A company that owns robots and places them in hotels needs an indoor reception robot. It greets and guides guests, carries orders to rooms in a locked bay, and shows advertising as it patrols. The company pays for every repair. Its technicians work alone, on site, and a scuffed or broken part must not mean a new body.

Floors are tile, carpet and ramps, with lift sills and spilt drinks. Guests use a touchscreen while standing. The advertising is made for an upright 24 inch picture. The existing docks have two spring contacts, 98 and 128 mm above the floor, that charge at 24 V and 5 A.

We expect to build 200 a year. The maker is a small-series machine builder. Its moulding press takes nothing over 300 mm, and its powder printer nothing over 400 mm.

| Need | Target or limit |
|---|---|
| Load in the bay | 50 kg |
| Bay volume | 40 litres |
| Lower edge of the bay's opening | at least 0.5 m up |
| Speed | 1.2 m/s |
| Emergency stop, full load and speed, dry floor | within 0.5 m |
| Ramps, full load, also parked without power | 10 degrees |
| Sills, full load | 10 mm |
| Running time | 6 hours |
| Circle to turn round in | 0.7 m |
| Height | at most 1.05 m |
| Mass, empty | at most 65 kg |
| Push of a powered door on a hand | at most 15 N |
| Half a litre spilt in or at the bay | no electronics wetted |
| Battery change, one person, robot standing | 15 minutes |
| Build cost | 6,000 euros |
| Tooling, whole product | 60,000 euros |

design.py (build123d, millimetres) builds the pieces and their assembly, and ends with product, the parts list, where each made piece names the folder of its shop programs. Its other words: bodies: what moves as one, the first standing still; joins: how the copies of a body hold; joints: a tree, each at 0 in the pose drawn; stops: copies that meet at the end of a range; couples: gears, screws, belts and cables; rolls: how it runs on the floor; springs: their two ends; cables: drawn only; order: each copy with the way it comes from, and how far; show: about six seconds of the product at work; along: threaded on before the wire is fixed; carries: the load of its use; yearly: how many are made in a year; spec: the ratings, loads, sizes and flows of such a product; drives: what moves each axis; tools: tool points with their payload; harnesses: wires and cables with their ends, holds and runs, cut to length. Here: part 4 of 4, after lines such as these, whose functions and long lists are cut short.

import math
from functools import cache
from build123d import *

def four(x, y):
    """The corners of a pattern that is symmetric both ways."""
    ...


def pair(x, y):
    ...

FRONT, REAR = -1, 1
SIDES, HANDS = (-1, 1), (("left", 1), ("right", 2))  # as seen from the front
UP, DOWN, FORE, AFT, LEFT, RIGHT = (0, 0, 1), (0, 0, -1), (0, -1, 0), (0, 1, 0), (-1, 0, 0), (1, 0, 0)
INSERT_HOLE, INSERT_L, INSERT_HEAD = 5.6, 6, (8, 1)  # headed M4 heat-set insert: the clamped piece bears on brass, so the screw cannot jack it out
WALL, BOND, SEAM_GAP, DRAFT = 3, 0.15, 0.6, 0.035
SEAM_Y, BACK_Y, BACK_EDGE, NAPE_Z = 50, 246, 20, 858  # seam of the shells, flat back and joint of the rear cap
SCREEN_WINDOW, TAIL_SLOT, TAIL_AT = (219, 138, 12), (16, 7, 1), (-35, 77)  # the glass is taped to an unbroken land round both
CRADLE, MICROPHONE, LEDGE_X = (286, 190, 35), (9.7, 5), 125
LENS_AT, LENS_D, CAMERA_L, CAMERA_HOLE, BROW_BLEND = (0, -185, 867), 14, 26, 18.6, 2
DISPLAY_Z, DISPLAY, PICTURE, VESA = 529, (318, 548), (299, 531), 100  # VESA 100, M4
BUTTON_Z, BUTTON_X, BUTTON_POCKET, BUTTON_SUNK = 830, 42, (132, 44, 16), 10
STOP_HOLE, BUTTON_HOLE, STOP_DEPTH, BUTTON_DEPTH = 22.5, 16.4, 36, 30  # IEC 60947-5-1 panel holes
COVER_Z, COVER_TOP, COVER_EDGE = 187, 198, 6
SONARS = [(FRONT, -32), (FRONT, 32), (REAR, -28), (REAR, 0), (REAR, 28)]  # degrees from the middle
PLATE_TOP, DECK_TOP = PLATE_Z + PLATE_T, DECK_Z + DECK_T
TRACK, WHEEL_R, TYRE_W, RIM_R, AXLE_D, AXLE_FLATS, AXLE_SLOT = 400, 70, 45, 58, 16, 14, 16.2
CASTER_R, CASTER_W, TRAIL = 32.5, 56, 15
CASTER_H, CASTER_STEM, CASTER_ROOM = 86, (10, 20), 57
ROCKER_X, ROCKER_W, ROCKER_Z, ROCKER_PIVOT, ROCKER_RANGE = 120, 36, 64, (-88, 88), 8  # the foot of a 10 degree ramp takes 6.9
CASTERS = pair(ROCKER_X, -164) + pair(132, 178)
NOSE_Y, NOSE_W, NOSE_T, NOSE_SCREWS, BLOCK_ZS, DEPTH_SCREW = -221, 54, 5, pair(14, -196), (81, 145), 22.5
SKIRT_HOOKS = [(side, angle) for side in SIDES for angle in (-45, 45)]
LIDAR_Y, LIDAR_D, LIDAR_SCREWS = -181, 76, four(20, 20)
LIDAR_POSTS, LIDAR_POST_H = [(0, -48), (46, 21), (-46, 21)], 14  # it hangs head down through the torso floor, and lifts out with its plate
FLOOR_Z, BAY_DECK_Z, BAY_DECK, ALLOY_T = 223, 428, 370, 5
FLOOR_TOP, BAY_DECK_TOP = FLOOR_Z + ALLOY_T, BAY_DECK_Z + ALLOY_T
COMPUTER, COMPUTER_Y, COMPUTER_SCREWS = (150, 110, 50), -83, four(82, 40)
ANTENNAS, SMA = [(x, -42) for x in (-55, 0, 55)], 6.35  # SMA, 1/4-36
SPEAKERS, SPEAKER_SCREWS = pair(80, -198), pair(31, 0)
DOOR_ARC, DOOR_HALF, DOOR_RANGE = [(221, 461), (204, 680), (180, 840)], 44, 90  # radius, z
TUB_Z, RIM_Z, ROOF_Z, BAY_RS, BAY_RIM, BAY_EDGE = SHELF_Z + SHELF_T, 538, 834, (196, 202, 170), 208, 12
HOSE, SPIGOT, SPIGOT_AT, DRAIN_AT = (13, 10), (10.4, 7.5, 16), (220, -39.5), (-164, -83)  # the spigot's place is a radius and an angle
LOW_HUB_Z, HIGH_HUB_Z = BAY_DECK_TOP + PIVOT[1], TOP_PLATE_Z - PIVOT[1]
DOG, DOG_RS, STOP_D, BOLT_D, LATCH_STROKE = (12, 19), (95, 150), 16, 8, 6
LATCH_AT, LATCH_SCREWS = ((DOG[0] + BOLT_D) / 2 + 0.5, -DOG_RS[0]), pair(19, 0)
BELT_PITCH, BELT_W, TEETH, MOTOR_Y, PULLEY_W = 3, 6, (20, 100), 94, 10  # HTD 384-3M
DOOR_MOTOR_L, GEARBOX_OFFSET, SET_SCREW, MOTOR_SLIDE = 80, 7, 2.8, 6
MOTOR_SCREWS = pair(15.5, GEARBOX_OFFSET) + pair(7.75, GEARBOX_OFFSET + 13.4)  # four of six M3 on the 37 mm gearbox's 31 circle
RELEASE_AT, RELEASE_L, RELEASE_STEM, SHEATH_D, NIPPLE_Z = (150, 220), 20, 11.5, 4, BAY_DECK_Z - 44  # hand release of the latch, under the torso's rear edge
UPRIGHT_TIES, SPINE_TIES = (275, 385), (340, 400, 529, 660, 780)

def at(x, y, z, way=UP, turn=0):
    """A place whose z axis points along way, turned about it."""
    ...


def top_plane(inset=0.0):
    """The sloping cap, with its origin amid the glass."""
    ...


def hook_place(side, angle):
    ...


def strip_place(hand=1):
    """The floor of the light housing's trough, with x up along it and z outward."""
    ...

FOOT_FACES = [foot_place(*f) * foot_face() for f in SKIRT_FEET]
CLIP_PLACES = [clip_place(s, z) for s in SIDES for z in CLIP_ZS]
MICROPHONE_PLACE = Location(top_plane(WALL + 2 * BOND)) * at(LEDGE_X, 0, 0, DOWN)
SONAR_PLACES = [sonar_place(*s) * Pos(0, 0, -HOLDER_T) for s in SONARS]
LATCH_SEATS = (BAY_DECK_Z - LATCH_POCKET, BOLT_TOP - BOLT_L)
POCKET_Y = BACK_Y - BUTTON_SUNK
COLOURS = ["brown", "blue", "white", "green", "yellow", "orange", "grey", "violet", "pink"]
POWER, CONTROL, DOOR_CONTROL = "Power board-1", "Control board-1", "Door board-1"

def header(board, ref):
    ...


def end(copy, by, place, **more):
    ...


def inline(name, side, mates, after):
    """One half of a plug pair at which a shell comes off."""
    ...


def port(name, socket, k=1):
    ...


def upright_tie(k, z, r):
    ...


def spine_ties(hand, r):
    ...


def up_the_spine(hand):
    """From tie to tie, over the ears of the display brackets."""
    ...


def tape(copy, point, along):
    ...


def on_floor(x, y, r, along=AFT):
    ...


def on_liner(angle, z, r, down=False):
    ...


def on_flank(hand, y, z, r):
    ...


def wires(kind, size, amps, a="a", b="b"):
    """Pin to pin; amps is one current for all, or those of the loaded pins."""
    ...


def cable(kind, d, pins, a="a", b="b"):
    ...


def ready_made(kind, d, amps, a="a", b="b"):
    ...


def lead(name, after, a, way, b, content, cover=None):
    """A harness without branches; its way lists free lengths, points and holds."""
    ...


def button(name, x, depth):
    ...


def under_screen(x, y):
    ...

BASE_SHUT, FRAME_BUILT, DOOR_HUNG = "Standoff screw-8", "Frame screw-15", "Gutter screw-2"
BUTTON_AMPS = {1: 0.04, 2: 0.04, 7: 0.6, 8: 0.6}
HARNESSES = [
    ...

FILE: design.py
    {
        "name": "Right spine", "after": DOOR_HUNG,
        "ends": {
            "board": header(CONTROL, "J10"), "supply": port("Interface computer", "supply"), "audio": port("Interface computer", "audio"),
            **{hand: end(f"Speaker-{k}", "spade 2.8", at(*SPEAKERS[k - 1], FLOOR_TOP + 25), pitch=8) for hand, k in HANDS},
        },
        "holds": {**spine_ties(1, 2.8), "rear": upright_tie(4, UPRIGHT_TIES[0], 2.3), "floor": on_floor(140, 0, 2.3), "front": on_floor(106, -120, 2.3), "case": tape("Navigation computer-1", (0, COMPUTER_Y - COMPUTER[1] / 2 - 1.5, 268), LEFT)},
        "runs": [
            ["board", 160, (60, 150, 290), (106, 178, 300), "spine 1"],
            {"via": up_the_spine(1), "cover": "braid"},
            ["spine 5", 140, (106, 170, 872), "supply"],
            ["spine 5", 175, (110, 150, 866), (95, 116, 881), "audio"],
            {"via": ["spine 1", 145, (135, 175, 284), "rear", 128, "floor", 132, (114, -55, 240), "front"], "cover": "sleeve"},
            ["front", 120, (98, -178, 280), "right"],
            ["front", 140, (88, -150, 258), "case", 125, (-68, -170, 282), "left"],
        ],
        "wires": wires("12 V", "AWG20", 1.1, "board", "supply")
        + [[f"{hand.upper()}_SPEAKER_{pin}", f"audio.{2 * k + pin - 2}", f"{hand}.{pin}", f"AWG24 {COLOURS[2 * k + pin]}", 1.1] for hand, k in HANDS for pin in (1, 2)],
    },
    {
        "name": "Left spine", "after": DOOR_HUNG,
        "ends": {"board": header(CONTROL, "J11"), "buttons": inline("buttons", -1, "Button tail.plug", "@rear shell"), "a": port("Navigation computer", "network"), "b": port("Interface computer", "network")},
        "holds": {**spine_ties(-1, 4), "floor": on_floor(-88, 30, 2.2, (-2, 1, 0)), "upright": upright_tie(3, UPRIGHT_TIES[0], 2.3), "liner": on_liner(-128, 690, 2.7)},
        "runs": [
            ["board", 180, (-50, 160, 300), (-106, 176, 304), "spine 1"],
            ["a", 62, "floor", 135, (-145, 60, 268), "upright", 150, (-135, 175, 282), "spine 1"],
            {"via": up_the_spine(-1), "cover": "braid"},
            ["spine 5", 165, (-116, 165, 845), (-114, 124, 872), "b"],
            ["spine 4", 120, (-114, 170, 696), "liner", 105, (-180, 78, 700), "buttons"],
        ],
        "wires": wires("buttons", "AWG24", BUTTON_AMPS, "board", "buttons"),
        "cables": [ready_made("Cat6 slim patch cable", 4, 0.05)],
    },
    {
        "name": "Button tail", "after": "Stop button nut-1",
        "ends": {
            "plug": inline("buttons", 1, "Left spine.buttons", "@rear shell"),
            "stop": button("Emergency stop", 0, STOP_DEPTH), "power": button("Power", -BUTTON_X, BUTTON_DEPTH), "release": button("Release", BUTTON_X, BUTTON_DEPTH),
        },
        "holds": {"button": {"tie": "Emergency stop button-1", "at": (-13.2, POCKET_Y - STOP_DEPTH + 5, BUTTON_Z), "along": AFT}, "back": tape("Rear shell-1", (-115, BACK_Y - WALL - 2.7, 812), LEFT), "flank": on_flank(-1, 135, 812, 2.7)},
        "runs": [
            *[[name, length, (x, y, BUTTON_Z), "button"] for name, x, y, length in (("power", -28, 190, 50), ("stop", -7, 190, 33), ("release", 14, 182, 85))],
            ["button", 125, (-26, 220, 820), (-75, 224, 814), "back", 150, (-168, 212, 812), "flank", 135, (-184, 80, 805), "plug"],
        ],
        "wires": [[net, plug, to, *rest] for (net, plug, _, *rest), to in zip(wires("buttons", "AWG24", BUTTON_AMPS, "plug"), ("stop.1", "stop.2", "stop.3", "stop.4", "power.1", "power.2", "release.1", "release.2"))],
    },
    lead("Screen ribbon", "Front shell screw-6", port("Screen LCD", "screen"), [75], port("Interface computer", "screen"), ready_made("FFC 40-way 0.5 pitch", 0.15, 0.2)),
    lead("Touch lead", "Front shell screw-6", end("Touch glass-1", "lead", Location(top_plane(BOND + WALL)) * at(*TAIL_AT, 0, DOWN)), [75], port("Interface computer", "touch"), wires("usb", "AWG28", 0.05), "twisted"),
    lead("Upper camera lead", "Front shell screw-6", end("Upper camera-1", "lead", at(0, LENS_AT[1] + CAMERA_L, LENS_AT[2], AFT)), [75, under_screen(10, -45), 95, under_screen(30, 45), 97], port("Interface computer", "camera"), cable("4x0.08 screened USB cable", 3, "usb")),
    lead("Microphone lead", "Front shell screw-6", end("Microphone-1", "lead", MICROPHONE_PLACE * Pos(0, 0, MICROPHONE[1])), [135, (112, -38, 872), under_screen(54, 45), 97], port("Interface computer", "microphone"), cable("2x0.08 screened cable", 2.4, "microphone")),
]


# ---------------------------------------------------------------- the product


def copies(name, first, last=None, step=1):
    """Name-1 to Name-first, or Name-first to Name-last."""
    first, last = (1, first) if last is None else (first, last)
    return [f"{name}-{k}" for k in range(first, last + 1, step)]


def made(material, finish, *names):
    return {name: {"folder": name.lower().replace(" ", "_"), "material": material, "finish": finish} for name in names}


def standard(size, *names):
    return {name: {"bought": size} for name in names}


def unit(what, grams, finish="black plastic", threads=(), **more):
    return {"bought": what, "grams": grams, "finish": finish, **({"threads": list(threads)} if threads else {}), **more}


def threads(male, d, pitch, start, end, spots=((0, 0),)):
    return [{"male": male, "d": d, "pitch": pitch, "from": [x, y, start], "to": [x, y, end]} for x, y in spots]


def put(what, way=None, travel=40):
    return {"put": [what] if isinstance(what, str) else what, **({"from": list(way), "travel": travel} if way else {})}


def group(name, steps, way, travel):
    """Built aside, then put in."""
    return [{"group": name, "steps": steps}, put("@" + name, way, travel)]


def joined(how, host, *guests):
    return [[guest, host, how] for guest in guests]


HUB_MOTOR = "5.5 inch servo hub motor 24 V 150 W, 8 N m, with 1024-line encoder, tyre and spring-applied 8 N m brake (24 V 7 W)"
CASTER = "twin-wheel swivel caster 65 mm, 60 kg, stem M10 x 20"
GEARMOTOR = "37 mm DC gear motor 24 V 10 W 100:1 with Hall encoder and suppression capacitors"
SOLENOID = "spring-return solenoid bolt 24 V 5 W, 6 mm stroke, with a nipple for a release cable"
RELEASE = "Bowden pull with knob, M8 x 1 panel guide and 450 mm of lined cable"
INSERT = "headed brass heat-set insert M4 x 6, head 8 x 1"
ALLOY, MACHINED, STEEL = "aluminium 5052-H32", "aluminium 6061-T6", "mild steel S235"

PIECES = {
    **made("ABS", "#f3f1ea paint", "Front shell", "Rear shell", "Rear cap", "Door panel"),
    **made("ABS", "#0d0d0d paint", "Door frame"),
    **made("ABS", "#35332f paint", "Front skirt", "Rear skirt"),
    **made("ABS", "#0d0d0d plastic", "Base cover"),
    **made("ABS", "light grey plastic", "Bay tub", "Bay liner", "Bay jamb"),
    **made("ABS", "#9b9993 plastic", "Left sensor panel", "Right sensor panel"),
    **made("PA12", "#b8352f paint", "Middle trim", "Left front trim", "Right front trim", "Left rear trim", "Right rear trim"),
    **made("PA12", "#f3f1ea paint", "Camera housing"),
    **made("PA12", "#35332f paint", "Left light housing", "Right light housing", "Camera bezel", "Socket cup"),
    **made("PA12", "#35332f paint", "Left front cheek", "Right front cheek", "Left rear cheek", "Right rear cheek"),
    **made("PA12", "#7a66f0 plastic", "Left light lens", "Right light lens"),
    **made("PA12", "black plastic", "Screen carrier", "Tip glide", "Skirt foot", "Skirt hook", "Sonar holder", "Contact block", "Trunk sleeve", "Door pulley", "Lower door rail", "Upper door rail", "Drip gutter"),
    **made("PA12", "black plastic", "Left lower seam strip", "Right lower seam strip", "Left upper seam strip", "Right upper seam strip", "Nape strip", "Seam clip"),
    **made("acrylic", "clear", "Camera window"),
    **made(STEEL, "black paint", "Bottom plate"),
    **made(STEEL, "zinc steel", "Caster plate", "Nose bracket", "Upright", "Side brace", "Spine", "Angle bracket", "Bay shelf"),
    **made("steel DC01", "zinc steel", "Battery strap", "Battery clamp", "Display bracket", "Top plate", "Screen clamp"),
    **made(ALLOY, "aluminium", "Deck", "Board tray", "Bay deck", "Lower door arm", "Upper door arm", "Lidar plate"),
    **made(ALLOY, "black anodised aluminium", "Torso floor"),
    **made(MACHINED, "aluminium", "Rocker", "Pedestal", "Axle cap", "Pillar", "Deck standoff", "Spacer", "Door hub"),
    **made("steel C45", "blackened steel", "Rocker pin"),
    **made("free-cutting steel 11SMnPb30", "blackened steel", "Slot post", "Pivot pin", "Door dog"),
    **made("brass C360", "brass", "Contact strip"),
    **made("rubber NR", "black rubber", "Travel buffer"),
    **made("foam", "black rubber", "Clamp pad"),
    **made("FR4", "green", "Power board", "Control board", "Door board"),
    "Hub motor stator": unit(HUB_MOTOR, 2450, "steel", material="steel"),
    "Hub motor rotor": unit(HUB_MOTOR, 1400, "aluminium", material="aluminium"),
    "Tyre": unit(HUB_MOTOR, 250, "black rubber", material="rubber"),
    "Caster stem": unit(CASTER, 75, "zinc steel", threads(True, 10, 1.5, CASTER_H, CASTER_H + CASTER_STEM[1]), material="steel"),
    "Caster fork": unit(CASTER, 190, "zinc steel", material="zinc"),
    "Caster wheel": unit(CASTER, 130, "dark grey plastic"),
    "Rocker bush": unit("PTFE-lined flanged plain bush 20 x 23 x 16.5", 16, "steel", material="steel"),
    "Rocker washer": unit("large washer ISO 7093 M10, 10.5 x 30 x 2.5", 12, "zinc steel", material="steel"),
    "Battery": unit("lithium battery pack 24 V 30 Ah with protection board, charge switch, thermistor and RS485 gauge", 6000, "blue plastic"),
    "Servo driver": unit("dual hub servo driver 24 V, 2 x 15 A, CANopen", 450, "black anodised aluminium", material="aluminium"),
    "Depth camera": unit("stereo depth camera, USB 5 V 2 W", 75, threads=threads(False, 3, 0.5, 0, 6, pair(DEPTH_SCREW, 0)), material="aluminium"),
    "Lidar": unit("2D lidar scanner 25 m, USB 5 V 2.5 W", 190, threads=threads(False, 3, 0.5, 0, 7, LIDAR_SCREWS)),
    "Ultrasonic sensor": unit("ultrasonic range sensor 5 V, RS485, two eyes", 18),
    "Floor light": unit("blue LED downlight 12 V 1 W", 12, "#7a66f0 plastic"),
    "Light strip": unit("blue LED strip 12 V 1 W, self-adhesive", 4, "white plastic"),
    "Navigation computer": unit("fanless box computer 24 V 20 W with CAN, Wi-Fi, 4G and LoRa", 1100, "dark grey paint", threads(True, SMA, 0.7, COMPUTER[2], COMPUTER[2] + 6, ANTENNAS), material="aluminium"),
    "Antenna": unit("SMA stub antenna", 9, threads=threads(False, SMA, 0.7, 0, 7)),
    "Interface computer": unit("Android box computer 12 V 8 W with 2 x 5 W amplifier", 300, "dark grey paint", material="aluminium"),
    "Speaker": unit("loudspeaker 52 mm 4 ohm 5 W", 110),
    "Fan": unit("fan 60 x 15, 12 V 1.2 W", 40),
    "Rear display": unit("24 inch open-frame display 12 V 18 W with cover glass, VESA 100", 3400, "#101216 plastic", threads(False, 4, 0.7, 0, 10, four(VESA / 2, VESA / 2))),
    "Touch glass": unit("capacitive touch cover glass for 10.1 inch, USB 5 V 0.25 W", 330, "#1c2633 plastic", material="glass"),
    "Screen LCD": unit("10.1 inch LCD module 5 V 4 W", 270),
    "Upper camera": unit("barrel camera 14 mm with a 160 degree lens, USB 5 V 1 W", 12),
    "Microphone": unit("waterproof electret microphone 9.7 x 5 with lead, 3 V", 2),
    "Door motor": unit(GEARMOTOR, 200, "steel", threads(False, 3, 0.5, 0, -7, MOTOR_SCREWS), material="steel"),
    "Door motor shaft": unit(GEARMOTOR, 6, "steel", material="steel"),
    "Motor pulley": unit("timing pulley HTD 3M, 20 teeth, bore 6", 9, "aluminium", [{"male": False, "d": 3, "pitch": 0.5, "from": [7, 0, -SET_SCREW], "to": [2.5, 0, -SET_SCREW]}], material="aluminium"),
    "Door belt": unit("toothed belt HTD 384-3M, 3 mm pitch, 6 wide", 6, "black rubber", material="rubber"),
    "Latch solenoid": unit(SOLENOID, 110, "zinc steel", material="steel"),
    "Latch bolt": unit(SOLENOID, 12, "steel", material="steel"),
    "Latch spring": unit("compression spring 0.45 x 6 x 22, 10 coils, free length 22", 0.2, "steel", material="spring steel"),
    **{name: unit("rubber buffer 16 x 15 with M4 stud", 7, "black rubber", threads(True, 4, 0.7, 0, -ALLOY_T)) for name in ("Door buffer", "Battery guide")},
    "End switch": unit("inductive proximity switch M8 x 1, 24 V, NPN, flush, 3 mm", 15, "steel", threads(True, 8, 1, 0, -30)),
    "Safety edge": unit("miniature pressure-sensitive safety edge 290 long, 3 N, 24 V, with 8k2 end resistor", 12, "black rubber", material="rubber"),
    "Release guide": unit(RELEASE, 7, "blackened steel", threads(True, 8, 1, 0, RELEASE_L), material="steel"),
    "Release knob": unit(RELEASE, 3),
    "Drain hose": unit("silicone hose 10 x 13, 430 long", 27, "black rubber", material="silicone", tube=HOSE[0]),
    "Hose tie": unit("nylon cable tie 3.6 x 100", 0.4, material="nylon"),
    "Cable clip": unit("self-adhesive nylon cable clip 19 x 19, for 2.2 mm", 0.6, material="nylon"),
    "Cover seal": unit("self-adhesive closed-cell EPDM foam tape 6 x 4, 1.7 m", 6, "black rubber", material="foam"),
    "Emergency stop button": unit("latching emergency stop button 22 mm, two NC contacts, 24 V 3 A", 40, "red plastic", threads(True, 22, 1, 0, -14)),
    "Stop button nut": unit("panel nut M22 x 1", 4, threads=threads(False, 22, 1, 0, 5)),
    "Power button": unit("momentary push button switch 16 mm, 24 V 3 A", 18, "steel", threads(True, 16, 1, 0, -12)),
    "Release button": unit("momentary push button switch 16 mm, 24 V 3 A", 18, "steel", threads(True, 16, 1, 0, -12)),
    "Charging socket": unit("GX16 panel socket, two poles, 10 A", 14, "steel", threads(True, 16, 1, 0, -10)),
    "Panel nut": unit("panel nut M16 x 1", 3, "steel", threads(False, 16, 1, 0, 3)),
    **standard("BEARING 608", "Bearing inner ring", "Bearing outer ring"),
    # Screws that clamp only metal, and the set screw, take medium thread lock; it is kept off ABS.
    **standard("ISO7380 M3x8", "Board screw", "Motor screw", "Lidar screw", "Hub screw", "Depth camera screw"),
    **standard("ISO7380 M3x10", "Pulley screw", "Terminal screw"),
    **standard("ISO7380 M4x8", "Brace screw", "Driver screw", "Lidar plate screw", "Unit screw", "Frame screw", "Angle screw", "Spine screw", "Latch screw", "Top plate screw", "Rail screw", "Display screw", "Ear screw", "Front shell screw"),
    **standard("ISO7380 M4x10", "Block screw", "Foot screw", "Gutter screw", "Cover screw", "Bay deck screw", "Dog screw with thread lock", "Skirt screw"),
    **standard("ISO7380 M4x20", "Fan screw"),
    **standard("ISO7380 M5x8", "Battery screw", "Bearing screw"),
    **standard("ISO7380 M5x12", "Glide screw", "Nose screw", "Standoff screw", "Spacer screw", "Pivot screw", "Rear shell screw"),
    **standard("ISO7380 M5x16", "Tub screw", "Pillar screw", "Pedestal screw"),
    **standard("ISO7380 M6x16", "Post screw"),
    **standard("ISO7380 M10x16", "Rocker screw with thread lock"),
    **standard("ISO2338 12x45", "Stop pin"),
    **standard("ISO10642 M6x25", "Cap screw"),
    **standard("ISO4026 M3x4", "Set screw"),
    **standard("ISO7040 M10", "Caster nut"),
    **standard("ISO4035 M8x1", "End switch nut", "Release nut"),
    **standard("ISO7089 M3", "Terminal washer"),
    **standard("ISO7089 M5", "Bearing washer"),
    **standard("TAPPING 2.9x9.5", "Sonar screw", "Screen screw"),
    **{f"{name} insert": unit(INSERT, 0.9, "brass", threads(False, 4, 0.7, 0, -INSERT_L), material="brass") for name in ("Block", "Rail", "Shell", "Skirt", "Gutter")},
    **standard("CLINCH M4", "Strap nut", "Upright nut", "Brace nut", "Spine nut", "Angle nut", "Top plate nut"),
    **standard("STANDOFF M3x12", "Board standoff"),
    "Terminal sleeve": unit("round brass spacer 3.2 x 5 x 4", 0.4, "brass", material="brass"),
    "Sealing washer": unit("bonded sealing washer 5.2 x 16 x 2, stainless steel and EPDM", 1.6, "steel", material="stainless steel"),
    "Cover washer": unit("EPDM washer 4.2 x 10 x 1", 0.1, "black rubber", material="rubber"),
    **{
        f"{name} standoff": unit(f"hex standoff M4 x {high}, male and female", 5, "brass", threads(True, 4, 0.7, 0, -6) + threads(False, 4, 0.7, high, high - 8), material="brass")
        for name, high in (("Cover", COVER_TOP - WALL - DECK_TOP), ("Lidar", LIDAR_POST_H))
    },
}

DOOR = ["Door panel-1", "Safety edge-1", "Lower door rail-1", "Upper door rail-1", "Lower door arm-1", "Upper door arm-1", "Door pulley-1"]
DOOR += [c for name, n in (("Rail insert", 6), ("Rail screw", 6), ("Door hub", 2), ("Bearing outer ring", 2), ("Hub screw", 6), ("Door dog", 2), ("Dog screw with thread lock", 2), ("Pulley screw", 3)) for c in copies(name, n)]
BODIES = {
    "frame": ["Bottom plate-1"],
    **{f"{hand} rocker": [f"Rocker-{k}", f"Axle cap-{k}", f"Hub motor stator-{k}", f"Caster stem-{k}", *copies("Rocker bush", 2 * k - 1, 2 * k), *copies("Cap screw", 4 * k - 3, 4 * k)] for hand, k in HANDS},
    **{f"{hand} wheel": [f"Hub motor rotor-{k}", f"Tyre-{k}"] for hand, k in HANDS},
    **{f"caster {part} {k}": [f"Caster {part}-{k}"] for k in range(1, 5) for part in ("fork", "wheel")},
    "door": DOOR,
    "door motor shaft": ["Door motor shaft-1", "Motor pulley-1", "Set screw-1"],
    "latch bolt": ["Latch bolt-1"],
    "release knob": ["Release knob-1"],
}

JOINTS = [
    # On a level floor the rockers stand at mid travel: the floor tilts them over sills, and at the foot and the crest of a ramp.
    *[{"name": f"{hand} suspension", "type": "hinge", "on": "frame", "moves": f"{hand} rocker", "at": [SIDES[k - 1] * ROCKER_X, *ROCKER_PIVOT], "axis": RIGHT, "range": [-ROCKER_RANGE, ROCKER_RANGE]} for hand, k in HANDS],
    *[{"name": f"{hand} wheel", "type": "hinge", "on": f"{hand} rocker", "moves": f"{hand} wheel", "at": [SIDES[k - 1] * TRACK / 2, 0, WHEEL_R], "axis": RIGHT} for hand, k in HANDS],
    *[{"name": f"caster swivel {k}", "type": "hinge", "on": host, "moves": f"caster fork {k}", "at": [*CASTERS[k - 1], CASTER_H - 12], "axis": UP} for k, host in enumerate(("left rocker", "right rocker", "frame", "frame"), 1)],
    *[{"name": f"caster wheel {k}", "type": "hinge", "on": f"caster fork {k}", "moves": f"caster wheel {k}", "at": [x, y - TRAIL, CASTER_R], "axis": RIGHT} for k, (x, y) in enumerate(CASTERS, 1)],
    {"name": "latch", "type": "slide", "on": "frame", "moves": "latch bolt", "at": [*LATCH_AT, BAY_DECK_Z], "axis": DOWN, "range": [0, LATCH_STROKE]},
    {"name": "hand release", "type": "slide", "on": "frame", "moves": "release knob", "at": [*RELEASE_AT, FLOOR_Z], "axis": DOWN, "range": [0, LATCH_STROKE]},
    {"name": "door", "type": "hinge", "on": "frame", "moves": "door", "at": [0, 0, LOW_HUB_Z], "axis": UP, "range": [0, DOOR_RANGE], "after": {"latch": LATCH_STROKE}},
    {"name": "door motor", "type": "hinge", "on": "frame", "moves": "door motor shaft", "at": [0, MOTOR_Y, BAY_DECK_Z], "axis": UP},
]

JOINS = [
    *[[f"Rocker bush-{k}", f"Rocker-{(k + 1) // 2}", "press"] for k in range(1, 5)],
    *[[f"{name}-{k}", f"{host}-{k}", "press"] for name, host in (("Rocker pin", "Pedestal"), ("Stop pin", "Pedestal"), ("Travel buffer", "Stop pin")) for k in (1, 2)],
    *[[f"Strap nut-{k}", f"Battery strap-{2 - k % 2}", "press"] for k in range(1, 5)],
    *[[f"Bearing outer ring-{k}", f"Door hub-{k}", "press"] for k in (1, 2)],
    *[[f"{name}-{k}", f"Upright-{(k + 1) // 2}", "press"] for name in ("Upright nut", "Brace nut") for k in range(1, 9)],
    *[[f"Angle nut-{k}", f"Angle bracket-{k + 4}", "press"] for k in (1, 2)],
    *joined("press", "Spine-1", *copies("Spine nut", 4)),
    *joined("press", "Top plate-1", *copies("Top plate nut", 10)),
    *joined("press", "Board tray-1", *copies("Board standoff", 6)),
    *joined("press", "Torso floor-1", *copies("Board standoff", 7, 12)),
    *joined("press", "Bay deck-1", *copies("Board standoff", 13, 16)),
    # The knurled inserts are pressed in hot, and the nylon sets round them
    *[[insert, f"{hand.capitalize()} lower seam strip-1", "press"] for hand, k in HANDS for insert in copies("Shell insert", k, k + 2, 2)],
    *[[f"Skirt insert-{k + n}", f"Skirt foot-{k}", "press"] for k in range(1, 5) for n in (0, 4)],
    *joined("press", "Drip gutter-1", *copies("Gutter insert", 2)),
    *joined("press", "Contact block-1", *copies("Block insert", 2)),
    *joined("press", "Screen carrier-1", *copies("Shell insert", 5, 6)),
    *joined("press", "Lower door rail-1", *copies("Rail insert", 3)),
    *joined("press", "Upper door rail-1", *copies("Rail insert", 4, 6)),
    # Shells take methacrylate adhesive, glass and sensors elastic tape, and the foam is self-adhesive.
    *[[f"Clamp pad-{k}", f"Battery clamp-{(k + 1) // 2}", "glue"] for k in range(1, 5)],
    *[[f"Clamp pad-{k + 4}", f"Screen clamp-{k}", "glue"] for k in (1, 2)],
    *joined("glue", "Bottom plate-1", *copies("Floor light", 2)),
    *joined("glue", "Bay liner-1", "Bay tub-1", "Bay jamb-1", "Cable clip-1"),
    *joined("glue", "Base cover-1", "Cover seal-1"),
    *joined("press", "Drip gutter-1", "Drain hose-1"),
    *joined("tie", "Drain hose-1", "Hose tie-1"),
    *joined("glue", "Door panel-1", "Lower door rail-1", "Upper door rail-1", "Safety edge-1"),
    *joined("glue", "Front shell-1", "Door frame-1", "Screen carrier-1", "Camera housing-1", "Left light housing-1", "Right light housing-1", *[f"{hand} {part} seam strip-1" for hand in ("Left", "Right") for part in ("lower", "upper")]),
    *joined("glue", "Rear shell-1", "Rear cap-1", "Nape strip-1", *copies("Seam clip", 6)),
    *joined("glue", "Nape strip-1", "Rear cap-1"),
    *joined("glue", "Screen carrier-1", "Touch glass-1", "Microphone-1"),
    *joined("glue", "Camera housing-1", "Upper camera-1"),
    *joined("glue", "Left light housing-1", "Left light lens-1", "Light strip-1"),
    *joined("glue", "Right light housing-1", "Right light lens-1", "Light strip-2"),
    *joined("glue", "Front skirt-1", "Left sensor panel-1", "Right sensor panel-1", "Middle trim-1", "Left front trim-1", "Right front trim-1", "Camera bezel-1", *copies("Sonar holder", 2), *copies("Skirt hook", 2)),
    *joined("glue", "Rear skirt-1", "Left rear trim-1", "Right rear trim-1", "Socket cup-1", *copies("Sonar holder", 3, 5), *copies("Skirt hook", 3, 4)),
    *[[f"{hand} {side} cheek-1", f"{side.capitalize()} skirt-1", "glue"] for hand in ("Left", "Right") for side in ("front", "rear")],
    *joined("glue", "Camera bezel-1", "Camera window-1"),
]


def caster(k):
    return [f"Caster {part}-{k}" for part in ("stem", "fork", "wheel")]


def caster_steps(k):
    steps = [put(f"Caster plate-{k}"), put(caster(k + 2), DOWN, 110), put(f"Caster nut-{k}", UP)]
    return [*group(f"caster {k}", steps, UP, 110), put(copies("Pillar screw", 3 * k + 8, 3 * k + 10), UP)]

def suspension_steps(k):
    outward, inward = (LEFT, RIGHT) if k == 1 else (RIGHT, LEFT)
    steps = [
        put(f"Pedestal-{k}"),
        put([f"Rocker pin-{k}", f"Stop pin-{k}"], inward, 70),
        put(f"Travel buffer-{k}", outward),
        *group(f"rocker {k}", [put(f"Rocker-{k}"), put(f"Rocker bush-{2 * k - 1}", LEFT), put(f"Rocker bush-{2 * k}", RIGHT)], outward, 50),
        put(f"Rocker washer-{k}", outward),
        put(f"Rocker screw with thread lock-{k}", outward),
        put(caster(k), DOWN, 110),  # its stem takes thread lock
        put([f"Hub motor stator-{k}", f"Hub motor rotor-{k}", f"Tyre-{k}"], DOWN, 110),
        put(f"Axle cap-{k}", DOWN, 80),
        put(copies("Cap screw", 4 * k - 3, 4 * k), DOWN, 80),
    ]
    return [*group(f"drive {k}", steps, UP, 150), put(copies("Pedestal screw", 2 * k - 1, 2 * k), DOWN)]


def clamp_steps(k, toward_pack):
    steps = [put(f"Battery clamp-{k}"), put(copies("Clamp pad", 2 * k - 1, 2 * k), toward_pack)]
    return [*group(f"clamp {k}", steps, UP, 150), put(copies("Battery screw", 2 * k + 3, 2 * k + 4), UP)]


def foot_steps(k):
    return group(f"foot {k}", [put(f"Skirt foot-{k}"), put(f"Skirt insert-{k}", DOWN), put(f"Skirt insert-{k + 4}", tuple(Plane(FOOT_FACES[k - 1]).z_dir))], UP, 150)


def upright_steps(k):
    nuts = [put(copies(name, 2 * k - 1, 2 * k), way, 10) for name, way in (("Upright nut", DOWN), ("Brace nut", RIGHT if k % 2 else LEFT))]
    return group(f"upright {k}", [put(f"Upright-{k}"), *nuts], UP, 220)


def hub_steps(k, arm, way):
    """The bearing goes into the hub from its pin's side, and the arm onto the other."""
    back = tuple(-c for c in way)
    return [put(f"Door hub-{k}"), put([f"Bearing inner ring-{k}", f"Bearing outer ring-{k}"], back), put(arm, way), put(copies("Hub screw", 3 * k - 2, 3 * k), way)]


def light_steps(hand, k):
    inward = (-SIDES[k - 1], 0, 0)
    steps = [put(f"{hand} light housing-1"), put(f"Light strip-{k}", tuple(strip_place(SIDES[k - 1]).z_dir))]
    return [*group(f"light {k}", steps, inward, 60), put(f"{hand} light lens-1", (SIDES[k - 1], 0, 0))]


def skirt_steps(side):
    """The eyes of each sensor and the pegs of each hook enter the skirt's holes, which place them for bonding."""
    steps = []
    for k, (place, (s, _)) in enumerate(zip(SONAR_PLACES, SONARS), 1):
        inward = tuple(-Plane(place).z_dir)
        sonar = [put(f"Sonar holder-{k}"), put(f"Ultrasonic sensor-{k}", inward, 30), put(copies("Sonar screw", 2 * k - 1, 2 * k), inward, 30)]
        steps += group(f"sonar {k}", sonar, inward, 30) if s == side else []
    return steps + [put(f"Skirt hook-{k}", tuple(Plane(hook_place(*hook)).y_dir), 30) for k, hook in enumerate(SKIRT_HOOKS, 1) if hook[0] == side]


def strip_steps(hand, k):
    steps = [put(f"{hand} lower seam strip-1"), put(copies("Shell insert", k, k + 2, 2), AFT)]
    return [*group(f"seam strip {k}", steps, AFT, 40), put(f"{hand} upper seam strip-1", AFT)]


ORDER = [
    put("Bottom plate-1"),
    put(copies("Pillar", 10) + copies("Battery guide", 4), UP),
    put(copies("Pillar screw", 10), DOWN),
    put(copies("Tip glide", 2), DOWN),
    put(copies("Glide screw", 2), DOWN),
    *[step for k in (1, 2) for step in caster_steps(k)],
    *[step for k in (1, 2) for step in group(f"strap {k}", [put(f"Battery strap-{k}"), put(copies("Strap nut", k, k + 2, 2), DOWN, 90)], UP, 150)],
    put(copies("Battery screw", 4), UP),
    *clamp_steps(1, AFT),
    *suspension_steps(1),
    *suspension_steps(2),
    *[step for k in range(1, 5) for step in foot_steps(k)],
    put(copies("Floor light", 2) + copies("Deck standoff", 4), UP, 150),
    put(copies("Standoff screw", 4) + copies("Foot screw", 4), DOWN),
    put("Nose bracket-1", UP, 150),
    put(copies("Nose screw", 2), UP),
    *group("contacts", [put("Contact block-1"), put(copies("Block insert", 2), AFT), put(copies("Contact strip", 2), FORE), *[put(copies(f"Terminal {name}", 2), AFT) for name in ("sleeve", "washer", "screw")]], FORE, 50),
    put("Depth camera-1", FORE, 50),
    put(copies("Block screw", 2) + copies("Depth camera screw", 2), AFT),
    *group("board tray", [put("Board tray-1"), put(copies("Board standoff", 6), DOWN)], (0, 0.1, 1), 120),
    put("Servo driver-1", UP, 60),
    put(copies("Pillar screw", 17, 20) + copies("Driver screw", 4), UP),
    put("Power board-1", UP, 120),
    put(copies("Board screw", 6), UP),
    put("Battery-1", AFT, 360),
    *clamp_steps(2, FORE),
    *group("deck", [
        put("Deck-1"),
        put(copies("Slot post", 4) + copies("Cover standoff", 4), UP),
        put(copies("Post screw", 4), DOWN),
    ], UP, 60),
    put(copies("Pedestal screw", 5, 8) + copies("Standoff screw", 5, 8), UP),
    put(copies("Trunk sleeve", 2), UP, 60),
    put("Base cover-1", UP, 60),
    put(copies("Cover washer", 4), UP),
    put(copies("Cover screw", 4), UP),
    {"put": ["Cover seal-1"], "in_place": "wound"},
    *group("floor", [put("Torso floor-1"), put(copies("Board standoff", 7, 12), DOWN), put(["Release guide-1", "Release knob-1"], DOWN), put(["Release nut-1", *copies("Lidar standoff", 3)], UP)], UP, 40),
    put(copies("Post screw", 5, 8), UP),
    put(["Navigation computer-1", "Control board-1", "Fan-1", *copies("Speaker", 2)], UP),
    put(copies("Unit screw", 8) + copies("Fan screw", 4) + copies("Board screw", 7, 12) + copies("Antenna", 3), UP),
    *[step for k in range(1, 5) for step in upright_steps(k)],
    put(copies("Angle bracket", 2), UP),
    *group("spine", [
        put("Spine-1"),
        put(copies("Spine nut", 2), RIGHT, 10),
        put(copies("Spine nut", 3, 4), LEFT, 10),
        put(copies("Spacer", 5, 8), AFT),
        put(copies("Spacer screw", 5, 8), FORE),
    ], UP, 220),
    put(copies("Frame screw", 15), UP),
    *[put(what, way) for k, way in enumerate((LEFT, RIGHT), 1) for what in (f"Side brace-{k}", copies("Brace screw", 2 * k - 1, 2 * k) + copies("Brace screw", 2 * k + 3, 2 * k + 4))],
    *group("door drive", [
        put("Bay deck-1"),
        put(copies("Board standoff", 13, 16), UP),
        *[step for k in (1, 2) for step in group(f"spine angle {k}", [put(f"Angle bracket-{k + 4}"), put(f"Angle nut-{k}", FORE)], DOWN, 40)],
        put(["Door board-1", *copies("Angle bracket", 3, 4), *copies("End switch", 2)], DOWN),
        put(["Door motor-1", "Door motor shaft-1"], DOWN),
        *group("latch", [put("Latch solenoid-1"), put("Latch spring-1", UP, 45), put("Latch bolt-1", UP)], DOWN, 40),
        put(["Pivot pin-1", *copies("Spacer", 4), *copies("Door buffer", 2), *copies("Motor screw", 4)], UP),
        put(["Pivot screw-1", *copies("Angle screw", 8), *copies("Board screw", 13, 16), *copies("Latch screw", 2), *copies("Spacer screw", 4), *copies("End switch nut", 2)], DOWN),
        put("Motor pulley-1", UP),
        put("Set screw-1", RIGHT, 10),
        *group("lower arm", [
            *hub_steps(1, "Lower door arm-1", UP),
            put(["Door pulley-1", *copies("Door dog", 2)], DOWN),
            put(copies("Pulley screw", 3), DOWN),
            put(copies("Dog screw with thread lock", 2), UP),
        ], UP, 50),
        put("Bearing washer-1", UP),
        put("Bearing screw-1", UP),
        {"put": ["Door belt-1"], "in_place": "wound"},  # it is endless: hung over both pulleys with the motor slid forward, then tensioned
    ], UP, 540),
    put(copies("Bay deck screw", 8), UP),
    put(copies("Spine screw", 2), AFT),
    *[put(copies(name, 2 * k - 1, 2 * k), way, 80) for k, way in enumerate((LEFT, RIGHT), 1) for name in ("Display bracket", "Ear screw")],
    put("Rear display-1", AFT, 80),
    put(copies("Display screw", 4), FORE),
    put("Bay shelf-1", UP, 420),
    put("Bay tub-1", FORE, 450),
    put(copies("Sealing washer", 4), UP),
    put(copies("Tub screw", 4), UP),
    *group("liner", [put("Bay liner-1"), put("Bay jamb-1", FORE, 120), put("Cable clip-1", UP)], FORE, 450),
    *group("top", [
        put("Top plate-1"),
        put(copies("Top plate nut", 8) + ["Pivot pin-2"], DOWN),
        put(copies("Top plate nut", 9, 10), FORE, 10),
        put(["Interface computer-1", "Pivot screw-2", *copies("Angle bracket", 7, 8)], UP),
        put(copies("Top plate screw", 8), UP),
        *group("upper arm", hub_steps(2, "Upper door arm-1", DOWN), DOWN, 40),
        put("Bearing washer-2", DOWN),
        put("Bearing screw-2", DOWN),
    ], UP, 60),
    put(copies("Spine screw", 3, 4), AFT),
    *group("door", [
        put("Door panel-1"),
        put("Safety edge-1", LEFT),
        *group("lower rail", [put("Lower door rail-1"), put(copies("Rail insert", 3), DOWN)], AFT, 100),
        *group("upper rail", [put("Upper door rail-1"), put(copies("Rail insert", 4, 6), UP)], AFT, 100),
    ], FORE, 150),
    put(copies("Rail screw", 3), DOWN),
    put(copies("Rail screw", 4, 6), UP),
    *group("gutter", [put("Drip gutter-1"), put(copies("Gutter insert", 2), DOWN)], FORE, 120),
    put(copies("Gutter screw", 2), DOWN),
    {"put": ["Drain hose-1"], "in_place": "threaded"},
    {"put": ["Hose tie-1"], "in_place": "tied"},
    {"group": "lidar", "steps": [put("Lidar plate-1"), put("Lidar-1", DOWN), put(copies("Lidar screw", 4), UP)]},
    {"put": ["@lidar"], "path": [[0, 0, 50], [0, -120, 0]]},
    put(copies("Lidar plate screw", 3), UP),
    *group("front shell", [
        put("Front shell-1"),
        put("Door frame-1", FORE, 120),
        *group("camera", [put("Camera housing-1"), put("Upper camera-1", FORE)], FORE, 120),
        *group("screen", [  # the glass enters its opening, which places the carrier for bonding
            put("Screen carrier-1"),
            put(copies("Shell insert", 5, 6), AFT),
            put("Touch glass-1", tuple(top_plane().z_dir)),
            put("Microphone-1", tuple(-top_plane().z_dir)),
        ], tuple(-top_plane().z_dir), 100),
        put("Screen LCD-1", tuple(-top_plane().z_dir)),
        *[step for k in (1, 2) for step in group(f"screen clamp {k}", [put(f"Screen clamp-{k}"), put(f"Clamp pad-{k + 4}", tuple(top_plane().z_dir))], tuple(-top_plane().z_dir), 40)],
        put(copies("Screen screw", 4), tuple(-top_plane().z_dir)),
        *light_steps("Left", 1),
        *light_steps("Right", 2),
        *strip_steps("Left", 1),
        *strip_steps("Right", 2),
    ], FORE, 330),
    put(copies("Front shell screw", 6), AFT, 15),
    *group("rear shell", [
        put("Rear shell-1"),
        *[put(f"Seam clip-{k}", tuple(Plane(place).z_dir)) for k, place in enumerate(CLIP_PLACES, 1)],
        put("Nape strip-1", FORE, 220),
        put("Rear cap-1", UP),
        put(["Emergency stop button-1", "Power button-1", "Release button-1"], AFT, 60),
        put(["Stop button nut-1", *copies("Panel nut", 2)], FORE, 50),
    ], AFT, 220),
    put(copies("Rear shell screw", 4), AFT),
    *group("rear skirt", [
        put("Rear skirt-1"),
        put("Left rear trim-1", (-1, 1, 0), 100),
        put("Right rear trim-1", (1, 1, 0), 100),
        put("Left rear cheek-1", LEFT),
        put("Right rear cheek-1", RIGHT),
        *group("socket", [put("Socket cup-1"), put("Charging socket-1", AFT), put("Panel nut-3", FORE)], FORE, 280),
        *skirt_steps(REAR),
    ], AFT, 280),
    *group("front skirt", [
        put("Front skirt-1"),
        put(["Left sensor panel-1", "Right sensor panel-1", "Middle trim-1"], FORE, 180),
        put("Left front trim-1", (-1, -1, 0), 100),
        put("Right front trim-1", (1, -1, 0), 100),
        put("Left front cheek-1", LEFT),
        put("Right front cheek-1", RIGHT),
        *group("window", [put("Camera bezel-1"), put("Camera window-1", AFT)], AFT, 280),
        *skirt_steps(FRONT),
    ], FORE, 280),
    *[put(f"Skirt screw-{k}", tuple(Plane(place).z_dir)) for k, place in enumerate(FOOT_FACES, 1)],
]

SWIVELS = [f"caster swivel {k}" for k in range(1, 5)]
# Without any power, a pull on the knob draws the bolt, and the door is pushed open by hand.
SHEATH = [["frame", [*LATCH_AT, NIPPLE_Z + 6], DOWN], ["frame", [*LATCH_AT, NIPPLE_Z - 2], DOWN], ["frame", [30, -50, 335], (0.4, 0.9, 0)], ["frame", [122, 158, 325], (0.4, 0.9, -0.1)]]
SHEATH += [["frame", [*RELEASE_AT, FLOOR_Z + RELEASE_L + z], DOWN] for z in (2, -6)]

product = {
    "name": "Hotel reception and delivery robot",
    "yearly": 200,
    "pieces": PIECES,
    "bodies": BODIES,
    "joins": JOINS,
    "joints": JOINTS,
    "stops": [
        *[{"joint": f"{hand} suspension", "at": s * ROCKER_RANGE, "between": [f"Rocker-{k}", f"Travel buffer-{k}"]} for hand, k in HANDS for s in SIDES],
        {"joint": "door", "at": 0, "between": ["Door dog-2", "Door buffer-1"]},
        {"joint": "door", "at": DOOR_RANGE, "between": ["Door dog-2", "Door buffer-2"]},
    ],
    "springs": [{"copy": "Latch spring-1", "from": ["frame", [*LATCH_AT, LATCH_SEATS[0]]], "to": ["latch bolt", [*LATCH_AT, LATCH_SEATS[1]]]}],
    "couples": [
        {"follows": "door motor", "drive": "door", "between": ["Motor pulley-1", "Door pulley-1"], "belt": "Door belt-1"},
        {"follows": "hand release", "drive": "latch", "ratio": 1, "cable": True},
    ],
    "cables": [
        {"d": SHEATH_D, "finish": "black plastic", "through": SHEATH},
        {"d": 1, "finish": "steel", "through": [["latch bolt", [*LATCH_AT, LATCH_SEATS[1]], DOWN], *SHEATH, ["release knob", [*RELEASE_AT, FLOOR_Z + RELEASE_STEM], DOWN]]},
    ],
    "drives": [
        *[{"joint": f"{hand} wheel", "by": [f"Hub motor stator-{k}", f"Hub motor rotor-{k}"], "rated": 8, "peak": 13, "speed": 984, "brake": True} for hand, k in HANDS],
        # The door board's limit of 0.15 A, less 0.045 A idle, at 0.065 N m/A through 100:1 and 5:1 at 65%: 2.2 N m, or 12 N at the door's edge.
        {"joint": "door", "by": ["Door motor-1", "Door motor shaft-1"], "rated": 2, "peak": 2.2, "speed": 36},
        {"joint": "latch", "by": ["Latch solenoid-1", "Latch bolt-1"], "rated": 5, "peak": 8, "speed": 120},
    ],
    "rolls": {"along": FORE, "wheels": [[f"{hand} wheel", f"Tyre-{k}"] for hand, k in HANDS] + [[f"caster wheel {k}", f"Caster wheel-{k}"] for k in range(1, 5)]},
    "tools": [{"on": "Bay tub-1", "at": [0, 0, TUB_Z + WALL], "payload_kg": 50}],
    "carries": [{"on": ["Bay tub-1"], "newtons": 490}],
    "harnesses": HARNESSES,
    "order": ORDER,
    "show": [
        {"move": {"roll": -400}, "seconds": 1.2},
        {"move": {name: 180 for name in SWIVELS}, "seconds": 0.4},
        {"move": {"roll": 0}, "seconds": 1.2},
        {"light": True, "move": {"latch": LATCH_STROKE}, "seconds": 0.2},
        {"move": {"door": DOOR_RANGE}, "seconds": 2.5},
        {"move": {"door": 0}, "seconds": 2.5},
        {"move": {"latch": 0}, "seconds": 0.2},
    ],
    "spec": {"size": [510, 520, 930], "grams": 55000, "volts": 24, "watts": 105, "run_hours": 6},
}
